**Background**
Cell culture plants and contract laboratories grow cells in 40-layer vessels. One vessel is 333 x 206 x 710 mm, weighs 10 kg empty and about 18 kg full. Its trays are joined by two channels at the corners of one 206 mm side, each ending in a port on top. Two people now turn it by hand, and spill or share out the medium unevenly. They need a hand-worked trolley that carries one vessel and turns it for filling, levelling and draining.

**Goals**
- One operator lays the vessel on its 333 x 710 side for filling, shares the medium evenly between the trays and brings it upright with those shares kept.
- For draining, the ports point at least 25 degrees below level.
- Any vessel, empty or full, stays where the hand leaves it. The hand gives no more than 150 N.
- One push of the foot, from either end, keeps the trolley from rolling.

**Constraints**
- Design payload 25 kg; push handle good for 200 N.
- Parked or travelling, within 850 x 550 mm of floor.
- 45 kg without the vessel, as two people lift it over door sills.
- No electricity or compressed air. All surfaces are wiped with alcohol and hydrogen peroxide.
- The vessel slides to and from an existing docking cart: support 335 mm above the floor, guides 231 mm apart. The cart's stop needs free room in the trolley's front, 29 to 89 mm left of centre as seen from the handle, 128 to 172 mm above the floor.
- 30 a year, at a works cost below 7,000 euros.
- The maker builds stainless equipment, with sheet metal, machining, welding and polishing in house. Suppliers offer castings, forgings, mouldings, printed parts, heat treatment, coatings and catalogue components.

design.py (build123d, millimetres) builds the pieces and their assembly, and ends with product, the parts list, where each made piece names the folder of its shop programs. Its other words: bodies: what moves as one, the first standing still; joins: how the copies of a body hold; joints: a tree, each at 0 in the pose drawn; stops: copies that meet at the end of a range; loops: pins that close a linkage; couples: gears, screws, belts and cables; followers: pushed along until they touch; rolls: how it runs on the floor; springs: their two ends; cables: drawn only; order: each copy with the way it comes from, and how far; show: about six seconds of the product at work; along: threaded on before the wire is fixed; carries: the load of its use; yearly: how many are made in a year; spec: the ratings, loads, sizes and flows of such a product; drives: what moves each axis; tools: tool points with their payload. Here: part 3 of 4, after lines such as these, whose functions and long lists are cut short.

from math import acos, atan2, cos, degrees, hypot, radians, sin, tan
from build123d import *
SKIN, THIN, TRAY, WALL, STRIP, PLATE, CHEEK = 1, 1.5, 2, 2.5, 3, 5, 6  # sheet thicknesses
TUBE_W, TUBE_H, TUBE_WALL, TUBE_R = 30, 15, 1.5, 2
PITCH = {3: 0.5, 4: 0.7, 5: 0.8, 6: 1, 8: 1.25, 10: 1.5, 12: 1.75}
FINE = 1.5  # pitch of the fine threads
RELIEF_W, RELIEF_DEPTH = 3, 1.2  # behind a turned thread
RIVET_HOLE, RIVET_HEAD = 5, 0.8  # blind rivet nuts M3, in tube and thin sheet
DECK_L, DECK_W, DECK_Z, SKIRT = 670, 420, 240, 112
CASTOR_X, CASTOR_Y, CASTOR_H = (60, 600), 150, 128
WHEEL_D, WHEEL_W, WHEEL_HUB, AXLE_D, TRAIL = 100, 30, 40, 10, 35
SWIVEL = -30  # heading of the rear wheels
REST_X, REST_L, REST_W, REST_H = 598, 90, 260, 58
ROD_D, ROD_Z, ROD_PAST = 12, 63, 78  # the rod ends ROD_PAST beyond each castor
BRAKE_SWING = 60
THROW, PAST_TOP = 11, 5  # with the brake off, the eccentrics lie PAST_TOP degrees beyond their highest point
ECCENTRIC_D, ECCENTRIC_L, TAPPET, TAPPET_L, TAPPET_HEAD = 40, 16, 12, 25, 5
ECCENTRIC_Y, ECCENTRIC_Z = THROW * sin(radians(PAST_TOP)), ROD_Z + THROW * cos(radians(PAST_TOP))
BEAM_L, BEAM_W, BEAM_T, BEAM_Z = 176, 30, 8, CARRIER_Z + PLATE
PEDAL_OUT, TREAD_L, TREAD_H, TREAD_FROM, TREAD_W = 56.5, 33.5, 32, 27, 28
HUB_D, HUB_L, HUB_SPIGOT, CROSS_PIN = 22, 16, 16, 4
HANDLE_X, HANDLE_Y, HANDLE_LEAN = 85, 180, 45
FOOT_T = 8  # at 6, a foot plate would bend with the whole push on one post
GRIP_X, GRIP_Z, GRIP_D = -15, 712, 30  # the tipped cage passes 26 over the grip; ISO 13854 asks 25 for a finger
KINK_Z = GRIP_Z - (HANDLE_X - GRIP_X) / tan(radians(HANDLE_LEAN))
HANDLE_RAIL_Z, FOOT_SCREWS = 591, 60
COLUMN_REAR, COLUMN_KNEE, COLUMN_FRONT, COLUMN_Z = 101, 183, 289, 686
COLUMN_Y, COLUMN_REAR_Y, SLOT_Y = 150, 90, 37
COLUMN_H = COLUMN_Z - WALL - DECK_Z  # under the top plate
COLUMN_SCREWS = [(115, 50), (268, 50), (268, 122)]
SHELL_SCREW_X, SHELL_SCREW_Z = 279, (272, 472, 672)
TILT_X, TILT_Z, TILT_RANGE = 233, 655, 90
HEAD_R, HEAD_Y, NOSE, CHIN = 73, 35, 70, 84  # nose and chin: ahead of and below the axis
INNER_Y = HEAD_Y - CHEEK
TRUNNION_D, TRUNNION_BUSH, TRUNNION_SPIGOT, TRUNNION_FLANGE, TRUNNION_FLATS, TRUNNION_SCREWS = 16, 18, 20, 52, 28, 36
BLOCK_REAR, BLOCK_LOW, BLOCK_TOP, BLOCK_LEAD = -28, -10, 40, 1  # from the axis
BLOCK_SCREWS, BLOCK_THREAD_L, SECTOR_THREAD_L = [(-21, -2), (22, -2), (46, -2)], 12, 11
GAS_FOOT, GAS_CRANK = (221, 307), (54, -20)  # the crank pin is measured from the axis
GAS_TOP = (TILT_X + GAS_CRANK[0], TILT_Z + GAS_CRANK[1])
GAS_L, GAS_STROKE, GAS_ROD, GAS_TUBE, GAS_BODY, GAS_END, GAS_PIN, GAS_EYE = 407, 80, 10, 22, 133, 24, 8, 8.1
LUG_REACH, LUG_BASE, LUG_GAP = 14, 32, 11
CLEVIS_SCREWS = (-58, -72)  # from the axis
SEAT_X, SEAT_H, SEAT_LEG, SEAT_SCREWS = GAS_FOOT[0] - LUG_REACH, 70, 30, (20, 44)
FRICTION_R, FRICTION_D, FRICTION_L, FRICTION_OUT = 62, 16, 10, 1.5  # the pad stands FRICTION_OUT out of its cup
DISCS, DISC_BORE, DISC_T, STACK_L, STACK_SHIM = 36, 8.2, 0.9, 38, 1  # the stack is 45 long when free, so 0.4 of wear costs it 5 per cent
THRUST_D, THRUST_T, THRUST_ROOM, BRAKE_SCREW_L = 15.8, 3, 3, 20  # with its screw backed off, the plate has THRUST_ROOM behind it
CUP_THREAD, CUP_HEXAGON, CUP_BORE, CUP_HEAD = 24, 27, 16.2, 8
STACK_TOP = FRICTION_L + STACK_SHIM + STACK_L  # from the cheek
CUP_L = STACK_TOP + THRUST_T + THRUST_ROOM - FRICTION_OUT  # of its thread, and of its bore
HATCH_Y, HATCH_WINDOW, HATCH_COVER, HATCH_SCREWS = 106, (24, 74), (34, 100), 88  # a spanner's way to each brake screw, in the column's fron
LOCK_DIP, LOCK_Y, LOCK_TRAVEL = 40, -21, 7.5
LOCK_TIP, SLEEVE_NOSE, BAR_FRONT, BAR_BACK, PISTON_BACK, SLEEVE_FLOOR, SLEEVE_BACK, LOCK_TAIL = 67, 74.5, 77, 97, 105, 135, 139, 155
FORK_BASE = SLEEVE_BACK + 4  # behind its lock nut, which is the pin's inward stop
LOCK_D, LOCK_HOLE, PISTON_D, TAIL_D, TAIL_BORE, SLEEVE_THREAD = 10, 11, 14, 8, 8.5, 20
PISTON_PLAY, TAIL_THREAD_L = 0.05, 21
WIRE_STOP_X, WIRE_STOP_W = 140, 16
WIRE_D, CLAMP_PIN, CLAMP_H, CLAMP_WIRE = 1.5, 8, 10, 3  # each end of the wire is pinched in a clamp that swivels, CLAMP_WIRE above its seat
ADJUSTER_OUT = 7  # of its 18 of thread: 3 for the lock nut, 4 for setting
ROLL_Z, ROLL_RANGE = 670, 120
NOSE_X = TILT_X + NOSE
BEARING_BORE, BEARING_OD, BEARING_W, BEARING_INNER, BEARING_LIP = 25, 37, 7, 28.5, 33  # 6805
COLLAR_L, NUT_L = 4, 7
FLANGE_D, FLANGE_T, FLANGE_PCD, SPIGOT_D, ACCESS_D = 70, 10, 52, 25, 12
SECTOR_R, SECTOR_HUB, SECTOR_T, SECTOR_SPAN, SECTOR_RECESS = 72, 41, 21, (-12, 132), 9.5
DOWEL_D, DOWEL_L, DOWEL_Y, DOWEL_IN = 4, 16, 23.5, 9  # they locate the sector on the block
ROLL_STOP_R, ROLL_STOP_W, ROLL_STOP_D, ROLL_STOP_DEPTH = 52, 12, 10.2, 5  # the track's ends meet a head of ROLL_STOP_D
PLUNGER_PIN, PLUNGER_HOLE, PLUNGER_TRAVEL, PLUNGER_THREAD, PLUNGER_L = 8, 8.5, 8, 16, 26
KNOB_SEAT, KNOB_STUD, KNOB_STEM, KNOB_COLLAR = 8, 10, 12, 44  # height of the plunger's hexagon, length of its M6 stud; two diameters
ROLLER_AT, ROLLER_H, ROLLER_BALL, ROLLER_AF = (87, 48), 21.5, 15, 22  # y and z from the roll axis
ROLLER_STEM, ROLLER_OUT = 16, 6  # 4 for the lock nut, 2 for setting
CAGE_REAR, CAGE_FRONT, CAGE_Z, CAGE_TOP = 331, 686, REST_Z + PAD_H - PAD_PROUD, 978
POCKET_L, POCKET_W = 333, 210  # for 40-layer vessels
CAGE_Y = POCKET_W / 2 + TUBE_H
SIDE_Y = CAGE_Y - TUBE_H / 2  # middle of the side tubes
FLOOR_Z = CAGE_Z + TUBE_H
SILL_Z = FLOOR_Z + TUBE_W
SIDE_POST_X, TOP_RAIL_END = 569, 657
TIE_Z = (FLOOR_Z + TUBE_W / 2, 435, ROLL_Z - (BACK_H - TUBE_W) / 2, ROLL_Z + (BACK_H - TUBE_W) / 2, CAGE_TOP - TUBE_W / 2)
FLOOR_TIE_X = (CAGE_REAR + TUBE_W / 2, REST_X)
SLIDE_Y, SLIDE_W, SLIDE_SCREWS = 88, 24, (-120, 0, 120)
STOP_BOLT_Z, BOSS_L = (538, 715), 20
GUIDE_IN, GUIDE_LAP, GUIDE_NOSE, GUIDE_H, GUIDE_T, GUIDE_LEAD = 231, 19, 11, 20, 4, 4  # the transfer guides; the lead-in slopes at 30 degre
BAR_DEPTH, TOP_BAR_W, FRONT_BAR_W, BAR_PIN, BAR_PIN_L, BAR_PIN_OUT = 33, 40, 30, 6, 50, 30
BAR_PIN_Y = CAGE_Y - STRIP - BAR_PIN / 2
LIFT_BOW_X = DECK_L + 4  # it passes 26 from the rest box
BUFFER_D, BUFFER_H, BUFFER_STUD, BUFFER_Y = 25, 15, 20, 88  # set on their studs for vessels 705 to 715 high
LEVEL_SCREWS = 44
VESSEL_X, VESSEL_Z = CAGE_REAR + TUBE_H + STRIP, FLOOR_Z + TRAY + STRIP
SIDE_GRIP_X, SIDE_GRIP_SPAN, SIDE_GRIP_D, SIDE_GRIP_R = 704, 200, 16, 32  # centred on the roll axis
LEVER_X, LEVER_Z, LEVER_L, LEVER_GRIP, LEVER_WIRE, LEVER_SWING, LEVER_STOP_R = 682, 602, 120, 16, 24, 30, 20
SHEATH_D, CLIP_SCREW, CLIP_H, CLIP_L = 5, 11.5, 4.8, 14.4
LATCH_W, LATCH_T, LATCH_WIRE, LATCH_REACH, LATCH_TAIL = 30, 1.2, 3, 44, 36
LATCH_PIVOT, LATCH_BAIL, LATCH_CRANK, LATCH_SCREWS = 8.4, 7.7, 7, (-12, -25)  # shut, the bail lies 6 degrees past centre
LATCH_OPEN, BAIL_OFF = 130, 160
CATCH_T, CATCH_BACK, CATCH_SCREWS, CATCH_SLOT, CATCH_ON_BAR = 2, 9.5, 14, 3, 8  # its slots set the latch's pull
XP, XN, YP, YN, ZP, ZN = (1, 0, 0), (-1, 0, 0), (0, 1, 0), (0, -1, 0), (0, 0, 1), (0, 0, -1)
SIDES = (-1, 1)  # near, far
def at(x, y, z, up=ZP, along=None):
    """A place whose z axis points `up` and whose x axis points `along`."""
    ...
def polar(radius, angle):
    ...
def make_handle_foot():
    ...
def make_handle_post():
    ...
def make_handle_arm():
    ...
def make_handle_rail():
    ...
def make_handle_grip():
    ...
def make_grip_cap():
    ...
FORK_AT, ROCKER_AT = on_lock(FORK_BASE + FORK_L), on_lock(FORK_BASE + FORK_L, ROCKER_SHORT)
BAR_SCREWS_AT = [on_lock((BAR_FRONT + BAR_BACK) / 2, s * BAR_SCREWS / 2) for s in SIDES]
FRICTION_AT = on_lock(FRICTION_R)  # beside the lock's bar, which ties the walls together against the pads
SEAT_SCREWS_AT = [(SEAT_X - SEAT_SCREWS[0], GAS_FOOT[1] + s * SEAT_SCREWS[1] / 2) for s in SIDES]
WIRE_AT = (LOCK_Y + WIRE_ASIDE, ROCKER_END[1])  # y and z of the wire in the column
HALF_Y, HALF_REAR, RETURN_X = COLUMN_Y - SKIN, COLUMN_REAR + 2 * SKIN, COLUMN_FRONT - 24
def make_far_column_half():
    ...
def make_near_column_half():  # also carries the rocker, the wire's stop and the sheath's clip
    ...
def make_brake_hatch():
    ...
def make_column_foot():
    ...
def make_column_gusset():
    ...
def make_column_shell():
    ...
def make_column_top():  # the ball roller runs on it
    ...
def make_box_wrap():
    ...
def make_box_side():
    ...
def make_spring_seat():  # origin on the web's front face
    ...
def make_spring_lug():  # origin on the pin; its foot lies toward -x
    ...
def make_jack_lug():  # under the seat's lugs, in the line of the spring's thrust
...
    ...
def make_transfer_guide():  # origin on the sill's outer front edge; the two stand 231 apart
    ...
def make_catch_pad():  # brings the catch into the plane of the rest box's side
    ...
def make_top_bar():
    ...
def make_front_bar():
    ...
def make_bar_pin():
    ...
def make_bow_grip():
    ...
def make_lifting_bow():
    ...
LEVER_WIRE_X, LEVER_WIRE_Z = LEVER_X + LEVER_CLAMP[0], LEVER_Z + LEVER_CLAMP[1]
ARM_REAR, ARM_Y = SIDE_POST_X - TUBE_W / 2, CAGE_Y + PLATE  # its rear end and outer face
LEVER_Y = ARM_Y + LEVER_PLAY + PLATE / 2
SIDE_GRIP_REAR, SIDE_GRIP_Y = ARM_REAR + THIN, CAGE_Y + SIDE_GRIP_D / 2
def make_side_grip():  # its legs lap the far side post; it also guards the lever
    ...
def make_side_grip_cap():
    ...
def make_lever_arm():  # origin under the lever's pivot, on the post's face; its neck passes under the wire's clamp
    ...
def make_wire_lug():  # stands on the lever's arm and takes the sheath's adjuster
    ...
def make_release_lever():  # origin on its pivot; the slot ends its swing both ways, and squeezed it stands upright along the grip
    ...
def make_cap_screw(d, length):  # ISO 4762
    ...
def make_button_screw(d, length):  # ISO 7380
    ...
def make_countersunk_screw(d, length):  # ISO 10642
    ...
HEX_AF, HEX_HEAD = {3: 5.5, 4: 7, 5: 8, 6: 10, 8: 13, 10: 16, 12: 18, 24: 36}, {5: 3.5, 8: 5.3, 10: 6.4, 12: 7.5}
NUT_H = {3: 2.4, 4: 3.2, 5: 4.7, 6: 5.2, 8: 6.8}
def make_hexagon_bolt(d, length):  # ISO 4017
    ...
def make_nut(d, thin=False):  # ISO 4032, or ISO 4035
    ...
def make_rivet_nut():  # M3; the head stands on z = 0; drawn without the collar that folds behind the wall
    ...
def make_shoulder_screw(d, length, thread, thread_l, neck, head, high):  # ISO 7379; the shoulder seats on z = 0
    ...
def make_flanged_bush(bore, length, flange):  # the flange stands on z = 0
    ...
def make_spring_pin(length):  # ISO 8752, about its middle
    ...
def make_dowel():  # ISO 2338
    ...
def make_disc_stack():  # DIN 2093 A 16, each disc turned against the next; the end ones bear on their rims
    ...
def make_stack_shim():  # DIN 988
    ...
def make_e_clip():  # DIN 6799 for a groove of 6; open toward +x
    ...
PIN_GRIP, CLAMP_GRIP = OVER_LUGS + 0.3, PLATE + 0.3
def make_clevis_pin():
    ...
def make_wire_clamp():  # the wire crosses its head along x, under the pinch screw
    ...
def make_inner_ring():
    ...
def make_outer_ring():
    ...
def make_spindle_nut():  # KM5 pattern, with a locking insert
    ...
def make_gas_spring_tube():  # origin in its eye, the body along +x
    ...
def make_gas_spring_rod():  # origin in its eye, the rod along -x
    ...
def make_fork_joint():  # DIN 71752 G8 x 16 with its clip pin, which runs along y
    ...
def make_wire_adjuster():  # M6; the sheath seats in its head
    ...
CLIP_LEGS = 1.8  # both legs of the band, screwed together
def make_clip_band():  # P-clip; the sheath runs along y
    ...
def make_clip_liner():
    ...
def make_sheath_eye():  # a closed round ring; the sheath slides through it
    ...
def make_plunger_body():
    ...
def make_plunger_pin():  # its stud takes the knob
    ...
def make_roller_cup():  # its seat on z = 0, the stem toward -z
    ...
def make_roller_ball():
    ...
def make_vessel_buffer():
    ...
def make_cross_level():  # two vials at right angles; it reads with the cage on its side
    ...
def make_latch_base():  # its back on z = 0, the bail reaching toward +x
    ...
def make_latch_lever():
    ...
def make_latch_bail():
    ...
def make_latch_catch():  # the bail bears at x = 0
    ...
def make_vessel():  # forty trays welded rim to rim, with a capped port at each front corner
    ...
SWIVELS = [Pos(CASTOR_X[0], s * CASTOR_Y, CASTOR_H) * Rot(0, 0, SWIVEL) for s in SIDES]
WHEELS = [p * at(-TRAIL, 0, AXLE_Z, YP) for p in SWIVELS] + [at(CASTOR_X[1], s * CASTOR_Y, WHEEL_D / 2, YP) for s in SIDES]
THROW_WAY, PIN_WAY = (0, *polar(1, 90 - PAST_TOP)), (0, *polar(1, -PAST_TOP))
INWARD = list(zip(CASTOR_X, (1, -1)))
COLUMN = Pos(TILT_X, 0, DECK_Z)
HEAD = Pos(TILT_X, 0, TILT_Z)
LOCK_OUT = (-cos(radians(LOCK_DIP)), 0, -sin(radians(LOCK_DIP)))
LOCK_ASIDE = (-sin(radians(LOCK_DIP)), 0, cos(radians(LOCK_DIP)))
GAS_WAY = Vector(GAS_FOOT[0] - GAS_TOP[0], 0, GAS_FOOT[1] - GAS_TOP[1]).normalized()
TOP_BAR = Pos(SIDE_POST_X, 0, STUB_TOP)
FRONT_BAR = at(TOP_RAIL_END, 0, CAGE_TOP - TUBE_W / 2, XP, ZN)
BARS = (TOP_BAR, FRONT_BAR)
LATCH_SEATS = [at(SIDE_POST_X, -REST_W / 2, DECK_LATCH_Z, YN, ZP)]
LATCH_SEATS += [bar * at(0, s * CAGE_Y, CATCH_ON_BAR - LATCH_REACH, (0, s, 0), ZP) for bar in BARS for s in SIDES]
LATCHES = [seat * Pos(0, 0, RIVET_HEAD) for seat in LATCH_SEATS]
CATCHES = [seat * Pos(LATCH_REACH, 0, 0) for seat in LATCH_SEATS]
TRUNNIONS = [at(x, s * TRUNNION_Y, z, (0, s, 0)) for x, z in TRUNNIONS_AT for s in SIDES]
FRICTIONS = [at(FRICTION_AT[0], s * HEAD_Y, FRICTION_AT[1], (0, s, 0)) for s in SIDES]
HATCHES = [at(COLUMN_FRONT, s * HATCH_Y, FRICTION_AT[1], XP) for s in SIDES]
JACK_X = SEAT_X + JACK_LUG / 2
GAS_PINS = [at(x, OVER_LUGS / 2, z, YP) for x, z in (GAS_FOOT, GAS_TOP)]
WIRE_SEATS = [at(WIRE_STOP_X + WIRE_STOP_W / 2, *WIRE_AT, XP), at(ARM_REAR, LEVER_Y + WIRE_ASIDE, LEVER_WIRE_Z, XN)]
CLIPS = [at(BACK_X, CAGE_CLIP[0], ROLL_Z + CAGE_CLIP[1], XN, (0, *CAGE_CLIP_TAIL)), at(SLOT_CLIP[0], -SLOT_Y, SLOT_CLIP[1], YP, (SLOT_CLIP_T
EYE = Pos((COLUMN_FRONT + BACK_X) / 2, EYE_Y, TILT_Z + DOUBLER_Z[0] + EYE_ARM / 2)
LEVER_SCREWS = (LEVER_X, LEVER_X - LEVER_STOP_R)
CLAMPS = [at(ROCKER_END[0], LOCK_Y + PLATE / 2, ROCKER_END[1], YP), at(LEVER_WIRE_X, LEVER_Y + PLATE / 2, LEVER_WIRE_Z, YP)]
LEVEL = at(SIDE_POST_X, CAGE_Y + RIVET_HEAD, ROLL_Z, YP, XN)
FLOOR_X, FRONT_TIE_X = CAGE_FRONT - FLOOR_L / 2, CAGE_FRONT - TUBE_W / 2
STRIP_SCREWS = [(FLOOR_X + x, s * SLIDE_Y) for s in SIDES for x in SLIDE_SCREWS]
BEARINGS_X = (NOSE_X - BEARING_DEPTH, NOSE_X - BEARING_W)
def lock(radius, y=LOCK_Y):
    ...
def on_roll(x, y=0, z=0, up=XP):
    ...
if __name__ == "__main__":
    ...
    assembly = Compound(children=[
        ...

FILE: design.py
        *[at(x - w * (PEDAL_OUT + PLATE + HUB_L / 2), 0, ROD_Z, PIN_WAY) for x, w in INWARD] * make_spring_pin(20),  # Pedal pin

        *[Pos(HANDLE_X, s * HANDLE_Y, DECK_Z) for s in SIDES] * make_handle_foot(),  # Handle foot
        *[Pos(HANDLE_X, s * HANDLE_Y, DECK_Z + FOOT_T) for s in SIDES] * make_handle_post(),  # Handle post
        *[Pos(HANDLE_X, s * HANDLE_Y, KINK_Z) * Rot(0, -HANDLE_LEAN, 0) for s in SIDES] * make_handle_arm(),  # Handle arm
        at(HANDLE_X + TUBE_H / 2, TUBE_H / 2 - HANDLE_Y, HANDLE_RAIL_Z, YP, ZP) * make_handle_rail(),  # Handle rail-1
        at(GRIP_X, THIN - HANDLE_Y - TUBE_H / 2, GRIP_Z, YP) * make_handle_grip(),  # Handle grip-1
        *[at(GRIP_X, s * (HANDLE_Y + TUBE_H / 2 - THIN), GRIP_Z, (0, s, 0)) for s in SIDES] * make_grip_cap(),  # Grip cap
        *[Pos(HANDLE_X + t * FOOT_SCREWS / 2, s * HANDLE_Y, DECK_Z + FOOT_T) for s in SIDES for t in SIDES] * make_button_screw(6, 16),  # Handle screw

        COLUMN * make_near_column_half(),  # Near column half-1
        COLUMN * make_far_column_half(),  # Far column half-1
        *[at(TILT_X, 0, DECK_Z + PLATE / 2, (0, 0, s)) for s in SIDES] * make_column_foot(),  # Column foot
        *[at(TILT_X, 0, DECK_Z + COLUMN_H - WALL / 2, (0, 0, s)) for s in SIDES] * make_column_gusset(),  # Column gusset
        *[Pos(x, s * y, DECK_Z + PLATE) for s in SIDES for x, y in COLUMN_SCREWS] * make_cap_screw(8, 20),  # Column screw
        COLUMN * make_column_shell(),  # Column shell-1
        COLUMN * Pos(0, 0, COLUMN_H) * make_column_top(),  # Column top-1
        COLUMN * make_box_wrap(),  # Box wrap-1
        *[COLUMN * Pos(0, s * (SLOT_Y - SKIN / 2), 0) for s in SIDES] * make_box_side(),  # Box side
        *[at(SHELL_SCREW_X, s * COLUMN_Y, z, (0, s, 0)) for s in SIDES for z in SHELL_SCREW_Z] * make_button_screw(4, 8),  # Shell screw
        *[at(SHELL_SCREW_X, s * (HALF_Y - WALL), z, (0, -s, 0)) for s in SIDES for z in SHELL_SCREW_Z] * make_nut(4),  # Shell nut
        *[at(TILT_X, y, TILT_Z, YN) for y in (PLATE - TRUNNION_Y, TRUNNION_Y)] * make_trunnion_pad(),  # Trunnion pad
        *TRUNNIONS * make_trunnion_pin(),  # Trunnion pin
        *[pin * Pos(s * TRUNNION_SCREWS / 2, 0, PLATE) for pin in TRUNNIONS for s in SIDES] * make_cap_screw(5, 10),  # Trunnion screw
        *FRICTIONS * make_friction_pad(),  # Friction pad
        *[pad * Pos(0, 0, FRICTION_L) for pad in FRICTIONS] * make_stack_shim(),  # Stack shim
        *[pad * Pos(0, 0, FRICTION_L + STACK_SHIM) for pad in FRICTIONS] * make_disc_stack(),  # Disc stack
        *[pad * Pos(0, 0, STACK_TOP) for pad in FRICTIONS] * make_thrust_plate(),  # Thrust plate
        *[pad * Pos(0, 0, FRICTION_OUT + CUP_L) for pad in FRICTIONS] * make_friction_cup(),  # Friction cup
        *[pad * Pos(0, 0, TRUNNION_Y - HEAD_Y) for pad in FRICTIONS] * make_nut(CUP_THREAD, thin=True),  # Cup nut
        *[pad * Pos(0, 0, STACK_TOP + THRUST_T + BRAKE_SCREW_L) for pad in FRICTIONS] * make_hexagon_bolt(8, BRAKE_SCREW_L),  # Brake screw
        *[pad * Pos(0, 0, FRICTION_OUT + CUP_L + CUP_HEAD) for pad in FRICTIONS] * make_nut(8, thin=True),  # Brake lock nut
        *HATCHES * make_brake_hatch(),  # Brake hatch
        *[hatch * Pos(0, s * HATCH_SCREWS / 2, SKIN) for hatch in HATCHES for s in SIDES] * make_button_screw(4, 6),  # Hatch screw

        Pos(SEAT_X, 0, GAS_FOOT[1]) * make_spring_seat(),  # Spring seat-1
        *[at(x, s * (SLOT_Y + WALL), z, (0, s, 0)) for s in SIDES for x, z in SEAT_SCREWS_AT] * make_cap_screw(5, 10),  # Seat screw
        *[at(x, s * (SLOT_Y - STRIP), z, (0, -s, 0)) for s in SIDES for x, z in SEAT_SCREWS_AT] * make_nut(5),  # Seat nut
        Pos(JACK_X, 0, GAS_FOOT[1] - LUG_BASE / 2) * make_jack_lug(),  # Jack lug-1
        at(JACK_X, 0, DECK_Z + HEX_HEAD[8], ZN) * make_hexagon_bolt(8, 40),  # Jack screw-1
        *[Pos(GAS_FOOT[0], s * (LUG_GAP + PLATE) / 2, GAS_FOOT[1]) for s in SIDES] * make_spring_lug(),  # Spring lug
        at(GAS_TOP[0], 0, GAS_TOP[1], YP, GAS_WAY) * make_gas_spring_tube(),  # Gas spring tube-1
        at(GAS_FOOT[0], 0, GAS_FOOT[1], YP, GAS_WAY) * make_gas_spring_rod(),  # Gas spring rod-1
        *GAS_PINS * make_clevis_pin(),  # Clevis pin
        *[pin * at(0, 0, -PIN_GRIP - 0.02, ZN, YN) for pin in GAS_PINS] * make_e_clip(),  # Clevis clip

        lock((BAR_FRONT + BAR_BACK) / 2, 0) * make_lock_bar(),  # Lock bar-1
        *[at(x, s * TRUNNION_Y, z, (0, s, 0)) for s in SIDES for x, z in BAR_SCREWS_AT] * make_cap_screw(6, 16),  # Lock bar screw
        lock(BAR_BACK) * make_lock_sleeve(),  # Lock sleeve-1
        lock(LOCK_TIP) * make_lock_pin(),  # Lock pin-1
        lock(PISTON_BACK) * make_lock_spring(),  # Lock spring-1
        lock(SLEEVE_BACK) * make_nut(TAIL_D, thin=True),  # Fork nut-1
        lock(FORK_BASE) * make_fork_joint(),  # Fork joint-1
        Pos(ROCKER_AT[0], LOCK_Y, ROCKER_AT[1]) * make_rocker(),  # Rocker-1
        at(ROCKER_AT[0], LOCK_Y - PLATE / 2, ROCKER_AT[1], YN) * make_flanged_bush(8, 5.5, 15),  # Rocker bush-1
        at(ROCKER_AT[0], -SLOT_Y, ROCKER_AT[1], YP) * make_rocker_post(),  # Rocker post-1
        at(ROCKER_AT[0], POST_GROOVE + 0.02 - SLOT_Y, ROCKER_AT[1], YP) * make_e_clip(),  # Rocker clip-1
        at(WIRE_STOP_X, -SLOT_Y, WIRE_AT[1], YP) * make_wire_stop(),  # Wire stop-1
        *[at(x, -SLOT_Y - WALL, z, YN) for x, z in (ROCKER_AT, (WIRE_STOP_X, WIRE_AT[1]))] * make_cap_screw(5, 8),  # Post screw
        *[seat * Pos(0, 0, ADJUSTER_OUT) for seat in WIRE_SEATS] * make_wire_adjuster(),  # Wire adjuster
        *WIRE_SEATS * make_nut(6, thin=True),  # Wire nut
        *CLAMPS * make_wire_clamp(),  # Wire clamp
        *[clamp * at(0, 0, -CLAMP_GRIP - 0.02, ZN) for clamp in CLAMPS] * make_e_clip(),  # Clamp clip
        *[clamp * Pos(0, 0, CLAMP_WIRE + WIRE_D / 2 + 8) for clamp in CLAMPS] * make_button_screw(5, 8),  # Pinch screw

        HEAD * Pos(0, CHEEK / 2 - HEAD_Y, 0) * make_near_cheek(),  # Near cheek-1
        HEAD * Pos(0, HEAD_Y - CHEEK / 2, 0) * make_far_cheek(),  # Far cheek-1
        HEAD * make_head_drum(),  # Head drum-1
        HEAD * Pos(NOSE - CHEEK / 2, 0, BLOCK_LOW) * make_nose_plate(),  # Nose plate-1
        HEAD * Pos(NOSE, 0, 0) * make_nose_doubler(),  # Nose doubler-1
        EYE * make_sheath_eye(),  # Sheath eye-1
        Pos(GAS_TOP[0], 0, GAS_TOP[1]) * make_crank_clevis(),  # Crank clevis-1
        *[HEAD * at(NOSE + CHEEK, 0, z, XP) for z in CLEVIS_SCREWS] * make_button_screw(6, 20),  # Clevis screw
        *[HEAD * at(0, s * HEAD_Y, 0, (0, s, 0)) for s in SIDES] * make_flanged_bush(TRUNNION_D, 6, 24),  # Trunnion bush
        Pos(NOSE_X, 0, ROLL_Z) * make_head_block(),  # Head block-1
        HEAD * Pos(0, INNER_Y, 0) * make_block_shim(),  # Block shim-1
        *[HEAD * at(x, s * HEAD_Y, z, (0, s, 0)) for s in SIDES for x, z in BLOCK_SCREWS] * make_countersunk_screw(6, 16),  # Block screw
        *[on_roll(x) for x in BEARINGS_X] * make_outer_ring(),  # Outer ring
        *[on_roll(x) for x in BEARINGS_X] * make_inner_ring(),  # Inner ring
        on_roll(BEARINGS_X[0] + BEARING_W) * make_outer_spacer(),  # Outer spacer-1
        on_roll(BEARINGS_X[0] + BEARING_W) * make_inner_spacer(),  # Inner spacer-1
        on_roll(BEARINGS_X[0] - COLLAR_L) * make_nut_collar(),  # Nut collar-1
        on_roll(BEARINGS_X[0] - COLLAR_L - NUT_L) * make_spindle_nut(),  # Spindle nut-1
        on_roll(NOSE_X) * make_index_sector(),  # Index sector-1
        *[on_roll(NOSE_X + SECTOR_T - SECTOR_RECESS, y, z) for y, z in SECTOR_SCREWS_AT] * make_countersunk_screw(5, 20),  # Sector screw
        *[on_roll(NOSE_X - DOWEL_IN, y, z) for y, z in DOWELS_AT] * make_dowel(),  # Sector dowel
        on_roll(BACK_X) * make_roll_spindle(),  # Roll spindle-1

        on_roll(BACK_X) * make_back_plate(),  # Back plate-1
        *[on_roll(CAGE_REAR, *polar(FLANGE_PCD / 2, 60 * k)) for k in range(6)] * make_cap_screw(6, 12),  # Flange screw
        on_roll(BACK_X, ROLL_STOP_R, 0, XN) * make_cap_screw(6, 10),  # Roll stop-1
        on_roll(CAGE_REAR, ROLL_STOP_R) * make_nut(6),  # Roll stop nut-1
        Pos(PLUNGER_X, PLUNGER_Y, ROLL_Z) * make_plunger_block(),  # Plunger block-1
        *[on_roll(CAGE_REAR, y, z) for y, z in PLUNGER_SCREWS_AT] * make_cap_screw(6, 16),  # Plunger screw
        at(PLUNGER_X, PLUNGER_Y, ROLL_Z, YP) * make_plunger_body(),  # Plunger body-1
        at(PLUNGER_X, PLUNGER_Y, ROLL_Z, YP) * make_plunger_pin(),  # Plunger pin-1
        at(PLUNGER_X, PLUNGER_Y, ROLL_Z, YP) * make_plunger_knob(),  # Plunger knob-1
        on_roll(BACK_X, *ROLLER_AT, XN) * make_roller_post(),  # Roller post-1
        on_roll(ROLLER_X + ROLLER_H + ROLLER_OUT, *ROLLER_AT, XN) * make_nut(8, thin=True),  # Roller nut-1
        on_roll(ROLLER_X + ROLLER_H, *ROLLER_AT, XN) * make_roller_cup(),  # Roller cup-1
        on_roll(ROLLER_X + ROLLER_BALL / 2, *ROLLER_AT) * make_roller_ball(),  # Roller ball-1

        *[Pos(CAGE_REAR + TUBE_W / 2, s * SIDE_Y, SILL_Z) for s in SIDES] * make_rear_post(),  # Rear post
        at(CAGE_REAR + TUBE_W / 2, -SIDE_Y, CAGE_TOP - TUBE_W / 2, XP, ZN) * make_near_top_rail(),  # Near top rail-1
        at(CAGE_REAR + TUBE_W / 2, SIDE_Y, CAGE_TOP - TUBE_W / 2, XP, ZN) * make_far_top_rail(),  # Far top rail-1
        *[at(CAGE_REAR + THIN, s * SIDE_Y, FLOOR_Z + TUBE_W / 2, XP, ZN) for s in SIDES] * make_sill(),  # Sill
        *[at(CAGE_REAR + THIN, s * SIDE_Y, CAGE_Z + TUBE_H / 2, XP, ZN) for s in SIDES] * make_runner(),  # Runner
        *[at(CAGE_REAR, s * SIDE_Y, (CAGE_Z + SILL_Z) / 2, XP, ZN) for s in SIDES] * make_sill_cap(),  # Sill cap
        *[at(CAGE_FRONT, s * CAGE_Y, (CAGE_Z + SILL_Z) / 2, (0, 0, s)) for s in SIDES] * make_sill_nose(),  # Sill nose
        Pos(SIDE_POST_X, -SIDE_Y, SILL_Z) * make_near_side_post(),  # Near side post-1
        Pos(SIDE_POST_X, SIDE_Y, SILL_Z) * make_far_side_post(),  # Far side post-1
        *[at(SIDE_POST_X, s * SIDE_Y, CAGE_TOP, ZP, (s, 0, 0)) for s in SIDES] * make_post_stub(),  # Post stub
        *[bar * at(0, s * SIDE_Y, -THIN, ZP, (s, 0, 0)) for bar in BARS for s in SIDES] * make_socket_cap(),  # Socket cap
        *[bar * Pos(0, s * BAR_PIN_Y, 0) for bar in BARS for s in SIDES] * make_socket_sleeve(),  # Socket sleeve
        *[at(CAGE_REAR + TUBE_H / 2, -POCKET_W / 2, z, YP, ZP) for z in TIE_Z] * make_cage_tie(),  # Cage tie
        *[at(x, -POCKET_W / 2, CAGE_Z + TUBE_H / 2, YP) for x in FLOOR_TIE_X] * make_cage_tie(),  # Cage tie
        Pos(FRONT_TIE_X, 0, FLOOR_Z - STRIP) * make_front_tie(),  # Front tie-1
        at(LIFT_BOW_X, 0, FLOOR_Z - STRIP, ZN) * make_lifting_bow(),  # Lifting bow-1
        Pos(FLOOR_X, 0, FLOOR_Z) * make_cage_floor(),  # Cage floor-1
        *[Pos(FLOOR_X, s * SLIDE_Y, FLOOR_Z + TRAY) for s in SIDES] * make_slide_strip(),  # Slide strip
        *[Pos(x, y, VESSEL_Z) for x, y in STRIP_SCREWS] * make_countersunk_screw(3, 8),  # Strip screw
        *[at(x, y, FLOOR_Z, ZN) for x, y in STRIP_SCREWS] * make_nut(3),  # Strip nut
        *[at(CAGE_REAR + TUBE_H, 0, z, XP) for z in (TIE_Z[1], TIE_Z[-1])] * make_rear_pad(),  # Rear pad
        *[at(CAGE_REAR, -SIDE_Y, z, XN) for z in STOP_BOLT_Z] * make_stop_boss(),  # Stop boss
        *[at(COLUMN_FRONT + HEX_HEAD[10], -SIDE_Y, z, XN) for z in STOP_BOLT_Z] * make_hexagon_bolt(10, 30),  # Stop bolt
        *[at(CAGE_REAR - BOSS_L, -SIDE_Y, z, XN) for z in STOP_BOLT_Z] * make_nut(10, thin=True),  # Stop nut
        *[at(CAGE_FRONT, s * CAGE_Y, SILL_Z - GUIDE_H / 2 - TUBE_R, (0, 0, s)) for s in SIDES] * make_transfer_guide(),  # Transfer guide
        CATCHES[0] * Pos(CATCH_BACK - 2, 0, CAGE_Y - REST_W / 2) * make_catch_pad(),  # Catch pad-1
        LEVEL * make_cross_level(),  # Cross level-1
        *[LEVEL * Pos(0, s * LEVEL_SCREWS / 2, 3) for s in SIDES] * make_button_screw(3, 12),  # Level screw
        *[LEVEL * Pos(0, s * LEVEL_SCREWS / 2, -RIVET_HEAD) for s in SIDES] * make_rivet_nut(),  # Level nut
        on_roll(SIDE_GRIP_REAR, SIDE_GRIP_Y) * make_side_grip(),  # Side grip-1
        *[on_roll(ARM_REAR, SIDE_GRIP_Y, s * SIDE_GRIP_SPAN / 2) for s in SIDES] * make_side_grip_cap(),  # Side grip cap
        Pos(LEVER_X, CAGE_Y, LEVER_Z) * make_lever_arm(),  # Lever arm-1
        Pos(LEVER_X, LEVER_Y, LEVER_Z) * make_release_lever(),  # Release lever-1
        *[at(x, ARM_Y, LEVER_Z, YP) for x in LEVER_SCREWS] * make_shoulder_screw(5, 6, 4, 8, 2, 9, 4),  # Lever screw
        *[at(x, CAGE_Y, LEVER_Z, YN) for x in LEVER_SCREWS] * make_nut(4),  # Lever nut
        at(ARM_REAR + WIRE_STOP_W / 2, ARM_Y, LEVER_WIRE_Z, YP) * make_wire_lug(),  # Wire lug-1
        *CLIPS * make_clip_band(),  # Clip band
        *CLIPS * make_clip_liner(),  # Clip liner
        CLIPS[0] * Pos(CLIP_SCREW, 0, CLIP_LEGS) * make_button_screw(5, 8),  # Clip screw-1
        CLIPS[1] * Pos(CLIP_SCREW, 0, CLIP_LEGS) * make_cap_screw(5, 10),  # Slot clip screw-1
        CLIPS[1] * at(CLIP_SCREW, 0, -WALL, ZN) * make_nut(5),  # Clip nut-1

        TOP_BAR * make_top_bar(),  # Top bar-1
        FRONT_BAR * make_front_bar(),  # Front bar-1
        *[bar * Pos(0, s * BAR_PIN_Y, -BAR_PIN_OUT) for bar in BARS for s in SIDES] * make_bar_pin(),  # Bar pin
        *[bar * Pos(0, 0, BAR_DEPTH) for bar in BARS] * make_bow_grip(),  # Bow grip
        *[TOP_BAR * Pos(0, s * BUFFER_Y, BUFFER_H) for s in SIDES] * make_vessel_buffer(),  # Vessel buffer
        *[TOP_BAR * at(0, s * BUFFER_Y, BAR_DEPTH - STRIP, ZN) for s in SIDES] * make_nut(6),  # Buffer nut
        *[TOP_BAR * at(0, s * BUFFER_Y, BAR_DEPTH - STRIP - NUT_H[6], ZN) for s in SIDES] * make_nut(6, thin=True),  # Buffer lock nut
        FRONT_BAR * at(0, 0, BAR_DEPTH - STRIP, ZN, YP) * make_front_pad(),  # Front pad-1
        *LATCHES * make_latch_base(),  # Latch base
        *LATCHES * make_latch_lever(),  # Latch lever
        *LATCHES * make_latch_bail(),  # Latch bail
        *CATCHES * make_latch_catch(),  # Latch catch
        *[latch * Pos(x, 0, LATCH_T) for latch in LATCHES for x in LATCH_SCREWS] * make_button_screw(3, 10),  # Latch screw
        *[seat * Pos(x, 0, 0) for seat in LATCH_SEATS for x in LATCH_SCREWS] * make_rivet_nut(),  # Latch nut
        *[catch * Pos(CATCH_BACK, s * CATCH_SCREWS / 2, CATCH_T) for catch in CATCHES for s in SIDES] * make_button_screw(3, 5),  # Catch screw
        Pos(VESSEL_X + POCKET_L / 2, 0, VESSEL_Z) * make_vessel(),  # Vessel-1
    ])


# ================================================================ Product

def c(piece, *numbers):
    """Names of copies: those numbered, or the first."""
    return [f"{piece}-{k}" for k in numbers or (1,)]


def every(piece, count):
    return c(piece, *range(1, count + 1))


def ones(*pieces):
    return [f"{piece}-1" for piece in pieces]


def pairs(*pieces):
    return [name for piece in pieces for name in every(piece, 2)]


def made(*pieces, material="stainless steel 304", finish="polished stainless steel", **more):
    return {piece: {"folder": piece.lower().replace(" ", "_"), "material": material, "finish": finish, **more} for piece in pieces}


def bought(name, *pieces, finish="stainless steel", **more):
    return {piece: {"bought": name, "finish": finish, **more} for piece in pieces}


def thread(male, d, start, end, pitch=None):
    return [{"male": male, "d": d, "pitch": pitch or PITCH[d], "from": [0, 0, start], "to": [0, 0, end]}]


def joined(how, these, those):
    """Joins of one kind: each of these to each of those."""
    return [[a, b, how] for a in these for b in those]


def paired(how, these, those):
    return [[a, b, how] for a, b in zip(these, those)]


def put(copies, way=None, travel=40):
    return {"put": copies, "from": list(way), "travel": travel} if way else {"put": copies}


def by_side(copies, travel=40):
    """The first half of the copies comes from the near side, the rest from the far side."""
    return [put(copies[: len(copies) // 2], YN, travel), put(copies[len(copies) // 2 :], YP, travel)]


def group(name, steps, way=None, travel=40):
    return [{"group": name, "steps": steps}, put(["@" + name], way, travel)]


def point(place):
    return list(place.position)


def latch_unit(k):
    return [f"Latch {part}-{k}" for part in ("base", "lever", "bail")]


STEEL = {"material": "stainless steel 304"}
SWIVEL_CASTOR, FIXED_CASTOR = "swivel castor, stainless, top plate 100 x 85, 100 x 30 rubber, 80 kg", "fixed castor, stainless, plate 100 x 85, 100 x 30 rubber, 80 kg"
GAS_SPRING = "gas spring with eyes and extensions 10/22, stroke 80, length 407, 1000 N, with release valve, damped both ways (800 N at 40 mm/s), stainless"
PLUNGER = "index plunger M16x1.5, pin 8, travel 8, no rest position, M6 stud in place of a knob, stainless"
ROLLER = "ball transfer unit 15, stem M8 x 16, stainless, 50 kg"
P_CLIP = "P-clip 5 mm, band 12 wide, rubber-lined stainless, M5"
LATCH = "toggle latch 80 x 30, wire bail, stainless, 750 N"
BUSH = {"material": "PA6", "finish": "dark grey plastic"}  # sold oversize for a reamed seat

pieces = {
    **made("Deck", "Rest box", "Handle foot", "Handle post", "Handle arm", "Handle rail", "Handle grip", "Grip cap", "Near column half", "Far column half",
           "Column shell", "Column top", "Box wrap", "Box side", "Near cheek", "Far cheek", "Head drum", "Nose plate", "Index sector", "Back plate", "Plunger block", "Plunger knob",
           "Roller post", "Rear post", "Near top rail", "Far top rail", "Sill", "Runner", "Sill cap", "Sill nose", "Near side post", "Far side post", "Post stub", "Socket cap",
           "Cage tie", "Front tie", "Cage floor", "Stop boss", "Transfer guide", "Catch pad", "Lever arm", "Release lever", "Wire lug", "Top bar", "Front bar", "Bow grip",
           "Lifting bow", "Brake ring", "Nose doubler", "Brake hatch", "Side grip", "Side grip cap"),
    **made("Frame rail", "Frame leg", "Column bearer", "Jack bearer", "Handle backing", "Castor bar", "Rest bar", "Brake rod", "Brake beam", "Ring carrier", "Shoe carrier",
           "Brake shoe", "Beam guide", "Spring tower", "Tower cap", "Rod hanger", "Column foot", "Column gusset", "Trunnion pin", "Spring seat", "Spring lug", "Jack lug",
           "Rocker", "Rocker post", "Wire stop", "Head block", "Block shim", "Outer spacer", "Inner spacer", "Nut collar", "Bar pin", "Socket sleeve", "Crank clevis", "Thrust plate",
           finish="stainless steel"),
    **made("Beam spring", "Lock spring", material="stainless spring steel 301", finish="stainless steel"),
    **made("Trunnion pad", finish="stainless steel",
           threads=[{"male": False, "d": CUP_THREAD, "pitch": FINE, "from": [*cup, 0], "to": [*cup, PLATE]} for cup in from_axis([FRICTION_AT])]),
    **made("Friction cup", material="phosphor bronze", finish="bronze", threads=thread(True, CUP_THREAD, -RELIEF_W, -CUP_L, FINE) + thread(False, 8, 0, CUP_HEAD)),
    **made("Tappet", finish="stainless steel", threads=thread(True, TAPPET, -RELIEF_W, -TAPPET_L)),
    **made("Friction pad", material="phenolic laminate", finish="#6b4a2b plastic"),
    **made("Lock bar", finish="stainless steel", threads=[{"male": False, "d": SLEEVE_THREAD, "pitch": FINE, "from": [0, LOCK_Y, -10], "to": [0, LOCK_Y, 10]}]),
    **made("Lock sleeve", material="phosphor bronze", finish="bronze", threads=thread(True, SLEEVE_THREAD, -RELIEF_W, SLEEVE_NOSE - BAR_BACK, FINE)),
    **made("Roll spindle", finish="stainless steel", threads=thread(True, BEARING_BORE, SPINDLE_END, SPINDLE_SEAT_END - RELIEF_W, FINE)),
    **made("Lock pin", material="stainless steel 420", finish="stainless steel", threads=thread(True, TAIL_D, LOCK_TAIL - TAIL_THREAD_L - LOCK_TIP, LOCK_TAIL - LOCK_TIP)),
    **made("Brake eccentric", material="phosphor bronze", finish="bronze"),
    **made("Brake pedal", "Pedal hub", finish="#c8202a paint"),
    **made("Slide strip", material="acetal (POM)", finish="white plastic"),
    **made("Rear pad", "Front pad", material="rubber EPDM", finish="light grey rubber"),
    **bought(SWIVEL_CASTOR, "Swivel plate", grams=240, **STEEL),
    **bought(SWIVEL_CASTOR, "Swivel fork", grams=280, **STEEL),
    **bought(SWIVEL_CASTOR, "Rear wheel", material="rubber", finish="#8a8d92 rubber", grams=200),
    **bought(FIXED_CASTOR, "Fixed bracket", grams=320, **STEEL),
    **bought(FIXED_CASTOR, "Front wheel", material="rubber", finish="#8a8d92 rubber", grams=200),
    **bought(GAS_SPRING, "Gas spring tube", grams=178, **STEEL),
    **bought(GAS_SPRING, "Gas spring rod", finish="chrome", grams=144, **STEEL),
    **bought(PLUNGER, "Plunger body", grams=35, threads=thread(True, PLUNGER_THREAD, -1, -PLUNGER_L, FINE), **STEEL),
    **bought(PLUNGER, "Plunger pin", material="stainless steel 420", grams=20, threads=thread(True, 6, KNOB_SEAT, KNOB_SEAT + KNOB_STUD)),
    **bought(ROLLER, "Roller cup", grams=45, threads=thread(True, 8, 0, -ROLLER_STEM), **STEEL),
    **bought(ROLLER, "Roller ball", material="stainless steel 420", grams=14),
    **bought(LATCH, "Latch base", "Latch lever", "Latch bail", finish="polished stainless steel", **STEEL),
    **bought("catch plate for toggle latch 80, slotted, stainless, 1000 N", "Latch catch", finish="polished stainless steel", **STEEL),
    **bought("BEARING 6805", "Inner ring", "Outer ring"),
    **bought("slotted lock nut M25x1.5, self-locking, stainless", "Spindle nut", grams=30, threads=thread(False, BEARING_BORE, 0, NUT_L, FINE), **STEEL),
    **bought("flanged plain bush 16 x 18 x 6, flange 24, plastic", "Trunnion bush", **BUSH),
    **bought("flanged plain bush 12 x 14 x 12, flange 20, plastic", "Rod bush", **BUSH),
    **bought("flanged plain bush 18 x 20 x 17, flange 26, plastic", "Beam bush", **BUSH),
    **bought("flanged plain bush 10 x 12 x 10, flange 18, plastic", "Stem bush", **BUSH),
    **bought("flanged plain bush 8 x 10 x 5.5, flange 15, plastic", "Rocker bush", **BUSH),
    **bought(P_CLIP, "Clip band", **STEEL),
    **bought(P_CLIP, "Clip liner", material="rubber EPDM", finish="black rubber"),
    **bought("round ring 4 x 20, welded and polished, stainless", "Sheath eye", finish="polished stainless steel", **STEEL),
    **bought("blind rivet nut M3, flat head, sheet 0.5-2, stainless", "Latch nut", "Level nut", threads=thread(False, 3, -4.5, -8.2), **STEEL),
    **bought("swivel cable clamp for wire to 2, pin 8 x 5 with groove, M5, brass", "Wire clamp", material="brass C360", finish="brass", threads=thread(False, 5, CLAMP_WIRE, CLAMP_H)),
    **bought("stack of 36 disc springs DIN 2093 A, 16 x 8.2 x 0.9, 930 N, stainless", "Disc stack", material="stainless spring steel 301"),
    **bought("shim ring 10 x 16 x 1, stainless, DIN 988", "Stack shim", **STEEL),
    **bought("fork joint DIN 71752 G8 x 16 with clip pin, stainless", "Fork joint", threads=thread(False, TAIL_D, 0, 16), **STEEL),
    **bought("clevis pin 8 x 24 with groove, stainless", "Clevis pin", **STEEL),
    **bought("cable adjuster M6 x 18, stainless", "Wire adjuster", threads=thread(True, 6, 0, -18), **STEEL),
    **bought("shoulder screw 5 x 6, M4, stainless", "Lever screw", threads=thread(True, 4, -2, -8), **STEEL),
    **bought("slotted spring pin ISO 8752 4 x 30, heavy duty, stainless", "Eccentric pin", material="stainless spring steel 301"),
    **bought("slotted spring pin ISO 8752 4 x 20, heavy duty, stainless", "Pedal pin", material="stainless spring steel 301"),
    **bought("rubber buffer 30 x 18, stud M8 x 12", "Rest pad", material="rubber EPDM", finish="black rubber", grams=25, threads=thread(True, 8, 0, -12)),
    **bought("rubber buffer 25 x 15, stud M6 x 20", "Vessel buffer", material="rubber EPDM", finish="light grey rubber", grams=18, threads=thread(True, 6, 0, BUFFER_STUD)),
    **bought("cross level 74 x 56, two glass vials in a stainless body", "Cross level", grams=90, **STEEL),
    **bought("40-layer cell culture vessel 333 x 206 x 710", "Vessel", material="PS", finish="clear", grams=10000, prop=True),
    **bought("DIN6799 6", "Clevis clip", "Rocker clip", "Clamp clip"), **bought("ISO2338 4x16", "Sector dowel"),
    **bought("ISO4017 M12x30", "Adjuster bolt"), **bought("ISO4035 M12", "Adjuster nut", "Tappet nut"),
    **bought("ISO4017 M10x30", "Stop bolt"), **bought("ISO4035 M10", "Stop nut"), **bought("ISO4017 M8x40", "Jack screw"), **bought("ISO4017 M8x20", "Brake screw"),
    **bought("ISO4035 M6", "Wire nut", "Buffer lock nut"), **bought("ISO4035 M8", "Fork nut", "Roller nut", "Brake lock nut"), **bought("ISO4035 M24x1.5", "Cup nut"),
    **bought("ISO4032 M3", "Strip nut"), **bought("ISO4032 M4", "Shell nut", "Lever nut"), **bought("ISO4032 M5", "Seat nut", "Pedal nut", "Clip nut"),
    **bought("ISO4032 M6", "Buffer nut", "Roll stop nut"), **bought("ISO4032 M8", "Castor nut", "Column nut"),
    # Screws that have no lock nut are set with medium threadlocker, which also keeps them from galling.
    **bought("ISO4762 M5x8", "Pedal stop", "Post screw"), **bought("ISO4762 M5x10", "Trunnion screw", "Seat screw", "Slot clip screw"), **bought("ISO4017 M5x30", "Hanger screw"),
    **bought("ISO4762 M6x10", "Roll stop"), **bought("ISO4762 M6x12", "Flange screw"), **bought("ISO4762 M6x14", "Carrier screw"),
    **bought("ISO4762 M6x16", "Plunger screw", "Lock bar screw"), **bought("ISO4762 M8x20", "Column screw"),
    **bought("ISO7380 M3x5", "Catch screw"), **bought("ISO7380 M3x10", "Latch screw"), **bought("ISO7380 M3x12", "Level screw"),
    **bought("ISO7380 M4x6", "Hatch screw"), **bought("ISO7380 M4x8", "Shell screw"), **bought("ISO7380 M5x8", "Pinch screw", "Clip screw"),
    **bought("ISO7380 M6x14", "Guide screw"), **bought("ISO7380 M6x16", "Handle screw"), **bought("ISO7380 M6x20", "Clevis screw"), **bought("ISO7380 M8x16", "Castor screw"),
    **bought("ISO10642 M3x8", "Strip screw"), **bought("ISO10642 M5x20", "Sector screw"), **bought("ISO10642 M6x16", "Block screw"),
}

LATCH_NAMES = ("deck", "near top", "far top", "near front", "far front")
TOP_RAILS = ones("Near top rail", "Far top rail")

bodies = {
    "frame": ones("Deck"),
    "head": ones("Near cheek", "Far cheek", "Head drum", "Nose plate", "Nose doubler", "Sheath eye", "Crank clevis", "Head block", "Block shim", "Outer spacer", "Index sector")
    + pairs("Trunnion bush", "Outer ring", "Sector dowel", "Clevis screw") + every("Block screw", 6) + every("Sector screw", 4) + c("Clevis pin", 2) + c("Clevis clip", 2),
    "cage": ones("Roll spindle", "Inner spacer", "Nut collar", "Spindle nut", "Back plate", "Roll stop", "Roll stop nut", "Plunger block", "Plunger body", "Roller post", "Roller nut",
                 "Roller cup", "Near side post", "Far side post", "Cage floor", "Front tie", "Lifting bow", "Catch pad", "Cross level", "Side grip", "Lever arm", "Wire lug", "Latch catch")
    + TOP_RAILS + pairs("Inner ring", "Plunger screw", "Rear post", "Sill", "Runner", "Sill cap", "Sill nose", "Post stub", "Slide strip", "Rear pad", "Stop boss", "Stop bolt", "Stop nut",
            "Transfer guide", "Side grip cap", "Level screw", "Level nut", "Lever screw", "Lever nut", "Catch screw") + ones("Clip band", "Clip liner", "Clip screw")
    + every("Flange screw", 6) + every("Socket cap", 4) + every("Socket sleeve", 4) + every("Cage tie", 7) + every("Strip screw", 6) + every("Strip nut", 6)
    + c("Latch base", 2, 3, 4, 5) + c("Latch screw", *range(3, 11)) + c("Latch nut", *range(3, 11)) + c("Wire adjuster", 2) + c("Wire nut", 2),
    "top bar": ones("Top bar", "Bow grip") + pairs("Bar pin", "Vessel buffer", "Buffer nut", "Buffer lock nut") + c("Latch catch", 2, 3) + c("Catch screw", 3, 4, 5, 6),
    "front bar": ones("Front bar", "Front pad") + c("Bow grip", 2) + c("Bar pin", 3, 4) + c("Latch catch", 4, 5) + c("Catch screw", 7, 8, 9, 10),
    "vessel": ones("Vessel"),
    "gas spring rod": ones("Gas spring rod"),
    "gas spring tube": ones("Gas spring tube"),
    "lock pin": ones("Lock pin", "Fork nut", "Fork joint"),
    "rocker": ones("Rocker", "Rocker bush"),
    "lever": ones("Release lever"),
    **{f"{name} clamp": c("Wire clamp", k) + c("Clamp clip", k) + c("Pinch screw", k) for k, name in ((1, "rocker"), (2, "lever"))},
    "knob": ones("Plunger pin", "Plunger knob"),
    "ball": ones("Roller ball"),
    **{f"{name} {part}": c(piece, k) for k, name in enumerate(LATCH_NAMES, 1) for part, piece in (("latch", "Latch lever"), ("bail", "Latch bail"))},
    "brake rod": ones("Brake rod") + pairs("Brake eccentric", "Eccentric pin", "Brake pedal", "Pedal hub", "Pedal pin"),
    "rear beam": ones("Brake beam", "Tappet", "Tappet nut") + pairs("Beam guide", "Guide screw", "Ring carrier", "Brake ring") + every("Carrier screw", 4),
    "front beam": c("Brake beam", 2) + c("Tappet", 2) + c("Tappet nut", 2) + c("Beam guide", 3, 4) + c("Guide screw", 3, 4) + pairs("Shoe carrier")
    + every("Brake shoe", 4) + c("Carrier screw", 5, 6, 7, 8),
    **{f"{side} fork": c("Swivel fork", k) for k, side in ((1, "near"), (2, "far"))},
    **{f"{side} {end.lower()} wheel": c(f"{end} wheel", k) for k, side in ((1, "near"), (2, "far")) for end in ("Rear", "Front")},
}

# Welds are TIG, ground flush and polished where they show. Nuts are tacked while a screw runs through them and their plate's hole, which is made first.
joins = [
    *joined("weld", ones("Deck"), pairs("Frame rail") + ones("Rest box")),
    *joined("weld", pairs("Frame rail") + ones("Jack bearer"), pairs("Column bearer")),
    *paired("weld", pairs("Frame rail"), pairs("Handle backing")),
    *paired("weld", pairs("Frame rail") * 2, every("Frame leg", 4)),
    *paired("weld", c("Castor bar", 1, 1, 2, 2) * 2, every("Frame leg", 4) + every("Spring tower", 4)),
    *paired("weld", every("Spring tower", 4), every("Tower cap", 4)),
    *paired("weld", c("Castor bar", *[1] * 8, *[2] * 8), every("Castor nut", 16)),
    *paired("weld", c("Column bearer", 1, 1, 2, 2, 2, 2), every("Column nut", 6)),
    *joined("weld", ones("Rest box"), ones("Rest bar")),
    *paired("weld", pairs("Ring carrier") + c("Shoe carrier", 1, 1, 2, 2), pairs("Brake ring") + every("Brake shoe", 4)),
    *paired("weld", pairs("Brake pedal"), pairs("Pedal hub")),
    *paired("press", c("Castor bar", 1, 1, 2, 2) + every("Tower cap", 4), every("Beam bush", 4) + every("Stem bush", 4)),
    *paired("press", c("Rod hanger", 1, 1, 2, 2), every("Rod bush", 4)),
    *paired("press", pairs("Eccentric pin", "Pedal pin"), pairs("Brake eccentric", "Pedal hub")),
    *joined("press", pairs("Eccentric pin", "Pedal pin"), ones("Brake rod")),
    *paired("weld", pairs("Handle post") * 2, pairs("Handle foot", "Handle arm")),
    *joined("weld", ones("Handle rail"), pairs("Handle post")),
    *joined("weld", ones("Handle grip"), pairs("Handle arm", "Grip cap")),
    *paired("weld", ones("Near column half", "Far column half") * 3, pairs("Column foot", "Column gusset", "Trunnion pad")),
    *joined("weld", ones("Near column half"), c("Shell nut", 1, 2, 3) + ones("Clip nut")),
    *joined("weld", ones("Far column half"), c("Shell nut", 4, 5, 6)),
    *joined("weld", ones("Spring seat"), every("Seat nut", 4) + ones("Jack lug")),
    *joined("weld", ones("Column shell"), ones("Column top", "Box wrap")),
    *joined("weld", ones("Box wrap"), pairs("Box side")),
    *joined("weld", ones("Spring seat"), pairs("Spring lug")),
    *joined("weld", ones("Near cheek", "Far cheek"), ones("Head drum", "Nose plate")),
    *joined("weld", ones("Nose doubler"), ones("Sheath eye")),
    *paired("press", ones("Near cheek", "Far cheek"), pairs("Trunnion bush")),
    *joined("press", ones("Rocker"), ones("Rocker bush")),
    *joined("press", ones("Roll spindle"), c("Inner ring", 2)),  # k5; the outer rings slide in, and the sector shuts them in
    *joined("press", ones("Head block"), pairs("Sector dowel")),  # m6
    *paired("snap", pairs("Clevis clip", "Clamp clip") + ones("Rocker clip"), pairs("Clevis pin", "Wire clamp") + ones("Rocker post")),
    *paired("weld", pairs("Sill") * 3, pairs("Runner", "Rear post") + ones("Near side post", "Far side post")),
    *paired("weld", TOP_RAILS * 4, pairs("Rear post", "Post stub") + ones("Near side post", "Far side post") + c("Socket cap", 3, 4)),
    *paired("weld", pairs("Post stub"), pairs("Socket cap")),
    *paired("weld", every("Socket cap", 4), every("Socket sleeve", 4)),
    *paired("weld", pairs("Sill", "Sill", "Runner"), pairs("Sill cap", "Sill nose", "Sill nose")),
    *paired("weld", pairs("Sill nose"), pairs("Transfer guide")),
    *joined("weld", pairs("Sill"), ones("Cage tie", "Cage floor")),
    *joined("weld", pairs("Rear post"), c("Cage tie", 2, 3, 4, 5)),
    *joined("weld", pairs("Runner"), c("Cage tie", 6, 7)),
    *joined("weld", ones("Front tie"), pairs("Sill nose") + ones("Cage floor", "Lifting bow")),
    *joined("weld", ones("Back plate"), c("Cage tie", 3, 4) + ones("Roller post")),
    *joined("weld", ones("Rear post"), pairs("Stop boss")),
    *paired("weld", ones("Sill", "Far side post", "Lever arm"), ones("Catch pad", "Lever arm", "Wire lug")),
    *joined("weld", ones("Side grip"), ones("Far side post") + pairs("Side grip cap")),
    *paired("weld", ones("Top bar", "Front bar", "Top bar", "Top bar"), pairs("Bow grip", "Buffer nut")),
    *paired("weld", c("Top bar", 1, 1) + c("Front bar", 1, 1), every("Bar pin", 4)),
    *paired("glue", c("Cage tie", 2, 5) + ones("Front bar"), pairs("Rear pad") + ones("Front pad")),
    *paired("crimp", [name for name in ones("Rest box") + pairs("Post stub") + TOP_RAILS + ones("Far side post") for _ in SIDES], every("Latch nut", 10) + pairs("Level nut")),
]


def unlatched(*names):
    return {f"{name} {part}": angle for name in names for part, angle in (("latch", LATCH_OPEN), ("bail", BAIL_OFF))}


def lever_at(angle):
    return {"lever": angle, "lever clamp": angle}


TILT_FREE = {"lever": LEVER_SWING, **unlatched("deck")}
TRANSFER = CAGE_FRONT + GUIDE_NOSE - VESSEL_X  # the vessel's way out on to a docked cart
BARS_AWAY = {"top bar": 40, "front bar": TRANSFER + 40}
ROD_AT = [CASTOR_X[0], 0, ROD_Z]
BEAM_RISE, BEAM_DROP = (ECCENTRIC_Z - ROD_Z - THROW * cos(radians(angle)) for angle in (0, BRAKE_SWING - PAST_TOP))
GAS_OUT = GAS_L - hypot(GAS_TOP[0] - GAS_FOOT[0], GAS_TOP[1] - GAS_FOOT[1])  # the stroke that is left with the cage upright


def joint(name, kind, on, moves, where, axis, span=None, **more):
    return {"name": name, "type": kind, "on": on, "moves": moves, "at": list(where), "axis": list(axis), **({"range": list(span)} if span else {}), **more}


joints = [
    joint("tilt", "hinge", "frame", "head", point(HEAD), YN, (0, TILT_RANGE), after=TILT_FREE, holds_by=ones("Lock pin", "Head drum")),
    joint("cage roll", "hinge", "head", "cage", (NOSE_X, 0, ROLL_Z), XP, (0, ROLL_RANGE),
          after={**TILT_FREE, "tilt": TILT_RANGE, "knob": PLUNGER_TRAVEL}, holds_by=ones("Plunger pin", "Index sector")),
    joint("gas spring swing", "hinge", "frame", "gas spring rod", (GAS_FOOT[0], 0, GAS_FOOT[1]), YP),
    joint("gas spring stroke", "slide", "gas spring rod", "gas spring tube", (GAS_TOP[0], 0, GAS_TOP[1]), -GAS_WAY, (GAS_OUT - GAS_STROKE, GAS_OUT)),
    joint("lever", "hinge", "cage", "lever", (LEVER_X, LEVER_Y, LEVER_Z), YP, (0, LEVER_SWING), holds_by="hand"),
    joint("rocker", "hinge", "frame", "rocker", (ROCKER_AT[0], LOCK_Y, ROCKER_AT[1]), YN),
    # The wire keeps each clamp aimed at its adjuster.
    *[joint(f"{name} clamp", "hinge", name, f"{name} clamp", point(clamp), axis) for name, clamp, axis in zip(("rocker", "lever"), CLAMPS, (YP, YN))],
    joint("lock pin", "slide", "frame", "lock pin", point(lock(PISTON_BACK)), LOCK_OUT, (0, LOCK_TRAVEL)),
    joint("knob", "slide", "cage", "knob", (PLUNGER_X, PLUNGER_Y, ROLL_Z), YP, (0, PLUNGER_TRAVEL), holds_by="hand"),
    joint("ball", "hinge", "cage", "ball", point(on_roll(ROLLER_X + ROLLER_BALL / 2, *ROLLER_AT)), (0, *ROLLER_AT)),
    *[step for k, (name, place) in enumerate(zip(LATCH_NAMES, LATCHES), 1) for step in (
        joint(f"{name} latch", "hinge", "cage" if k > 1 else "frame", f"{name} latch", point(place * Pos(0, 0, LATCH_PIVOT)), place.y_axis.direction, (0, LATCH_OPEN),
              after={f"{name} bail": LATCH_OPEN + 5}, holds_by=c("Latch bail", k) + c("Latch catch", k)),
        joint(f"{name} bail", "hinge", f"{name} latch", f"{name} bail", point(place * Pos(-LATCH_CRANK, 0, LATCH_BAIL)), -place.y_axis.direction, slack=True))],
    *[joint(f"{end} bar", "slide", "cage", f"{end} bar", point(bar), bar.z_axis.direction, (0, BARS_AWAY[f"{end} bar"]), comes_out=True,
            after=unlatched(f"near {end}", f"far {end}"), holds_by="hand") for end, bar in zip(("top", "front"), BARS)],
    joint("vessel", "slide", "cage", "vessel", (VESSEL_X, 0, VESSEL_Z), XP, (0, TRANSFER), comes_out=True, after={**unlatched(*LATCH_NAMES[1:]), **BARS_AWAY}),
    joint("brake", "hinge", "frame", "brake rod", ROD_AT, XP, (0, BRAKE_SWING)),  # off, the springs hold it past centre on one stop; on, they have driven it to the other
    *[joint(f"{end} beam", "slide", "frame", f"{end} beam", (x, 0, BEAM_Z), ZN, (BEAM_RISE, BEAM_DROP)) for end, x in zip(("rear", "front"), CASTOR_X)],
    *[joint(f"{side} swivel", "hinge", "frame", f"{side} fork", point(p), ZP) for side, p in zip(("near", "far"), SWIVELS)],
    *[joint(f"{side} rear wheel", "hinge", f"{side} fork", f"{side} rear wheel", point(p), p.z_axis.direction) for side, p in zip(("near", "far"), WHEELS[:2])],
    *[joint(f"{side} front wheel", "hinge", "frame", f"{side} front wheel", point(p), YP) for side, p in zip(("near", "far"), WHEELS[2:])],
]

TRAILING = Vector(-cos(radians(SWIVEL)), -sin(radians(SWIVEL)), 0)
OVER_WHEEL = [list(TRAILING * out + Vector(0, 0, -down)) for out, down in ((20, 0), (TRAIL - 20, 20), (0, 110))]

order = [
    *group("base", [
        *group("underframe", [
            put(ones("Frame rail")), put(pairs("Column bearer"), YP), put(c("Frame rail", 2), YP), *by_side(pairs("Handle backing")),
            put(every("Column nut", 6) + every("Frame leg", 4) + ones("Jack bearer"), ZN), put(pairs("Castor bar"), ZN), put(every("Castor nut", 16), ZP, 10),
            put(every("Spring tower", 4), ZP), put(every("Tower cap", 4), ZP)]),
        put(ones("Deck"), ZP, 130),
        *group("rest", [put(ones("Rest box")), put(ones("Rest bar"), ZN, 70)], ZP)]),
    put(every("Stem bush", 4), ZN, 110), put(every("Beam bush", 4), ZN),
    # The brake is built on the bench, each end from its own side. The hangers' long screws then draw the whole home against the springs.
    *group("brake", [put(ones("Brake rod")), *[step for k, out, into in ((1, XN, XP), (2, XP, XN)) for step in (
        {"group": f"hanger {k}", "steps": [
            put(c("Rod hanger", k)), put(c("Rod bush", 2 * k - 1, 2 * k), out, 15), put(c("Pedal stop", k), out, 15), put(c("Pedal nut", k), into, 10)]},
        put([f"@hanger {k}"] + c("Brake eccentric", k), out, 130), put(c("Eccentric pin", k), PIN_WAY),
        *group(f"pedal {k}", [put(c("Brake pedal", k)), put(c("Pedal hub", k), out)], out), put(c("Pedal pin", k), PIN_WAY),
        *group(f"beam {k}", [put(c("Brake beam", k)), put(c("Tappet", k), ZN), put(c("Tappet nut", k), ZP)], YP, BEAM_L),
        put(c("Beam guide", 2 * k - 1, 2 * k), ZP), put(c("Guide screw", 2 * k - 1, 2 * k), ZN), put(c("Beam spring", 2 * k - 1, 2 * k), ZP, 80))]], ZN, 120),
    put(every("Hanger screw", 8), ZN, 32),
    *[put(c("Swivel plate", k) + c("Swivel fork", k) + c("Rear wheel", k), ZN) for k in (1, 2)], put(every("Castor screw", 8), ZN, 18),
    *[step for k in (1, 2) for step in (
        {"group": f"ring {k}", "steps": [put(c("Ring carrier", k)), put(c("Brake ring", k), ZN)]}, {"put": [f"@ring {k}"], "path": OVER_WHEEL},
        *group(f"shoes {k}", [put(c("Shoe carrier", k)), put(c("Brake shoe", 2 * k - 1, 2 * k), ZN)], ZN))],
    put(every("Carrier screw", 8), ZN, 18),
    *[put(c("Fixed bracket", k) + c("Front wheel", k), way, 120) for k, way in ((1, YN), (2, YP))],
    put(c("Castor screw", *range(9, 17)), ZN, 18),
    *group("adjuster", [put(ones("Adjuster bolt")), put(ones("Adjuster nut"), ZN)], ZP), put(pairs("Rest pad"), ZP), put(pairs("Latch nut"), YN),

    *group("near half", [
        put(ones("Near column half")), put(ones("Trunnion pad", "Clip nut"), YN), put(c("Shell nut", 1, 2, 3), YP), put(ones("Column foot"), ZN), put(ones("Column gusset"), ZP),
        *group("lock", [
            put(ones("Lock bar")), put(ones("Lock sleeve"), LOCK_OUT), put(ones("Lock spring"), -Vector(LOCK_OUT), 70), put(ones("Lock pin"), -Vector(LOCK_OUT), 90),
            put(ones("Fork nut"), LOCK_OUT), put(ones("Fork joint"), LOCK_OUT)], YP),
        put(c("Lock bar screw", 1, 2), YN),
        *group("rocker", [
            put(ones("Rocker")), put(ones("Rocker bush"), YN), put(ones("Rocker post"), YN), put(ones("Rocker clip"), XN),
            put(ones("Wire clamp"), YP), put(ones("Clamp clip"), XN), put(ones("Pinch screw"), YP)], -Vector(LOCK_ASIDE)),
        *group("wire stop", [put(ones("Wire adjuster")), put(ones("Wire nut"), XN), put(ones("Wire stop"), XN)], YP),
        put(pairs("Post screw"), YN), put(c("Clip band", 2) + c("Clip liner", 2), YP), put(ones("Slot clip screw"), YP)], ZP),
    *group("far half", [
        put(ones("Far column half")), put(c("Trunnion pad", 2), YP), put(c("Shell nut", 4, 5, 6), YN), put(c("Column foot", 2), ZN), put(c("Column gusset", 2), ZP)], YP),
    put(every("Column screw", 6), ZP, 22), put(c("Lock bar screw", 3, 4), YP),
    *group("seat", [
        put(ones("Spring seat")), put(pairs("Spring lug"), XP), put(ones("Jack lug"), XP), put(every("Seat nut", 4), XN), put(ones("Jack screw"), ZN)], XP, 130),
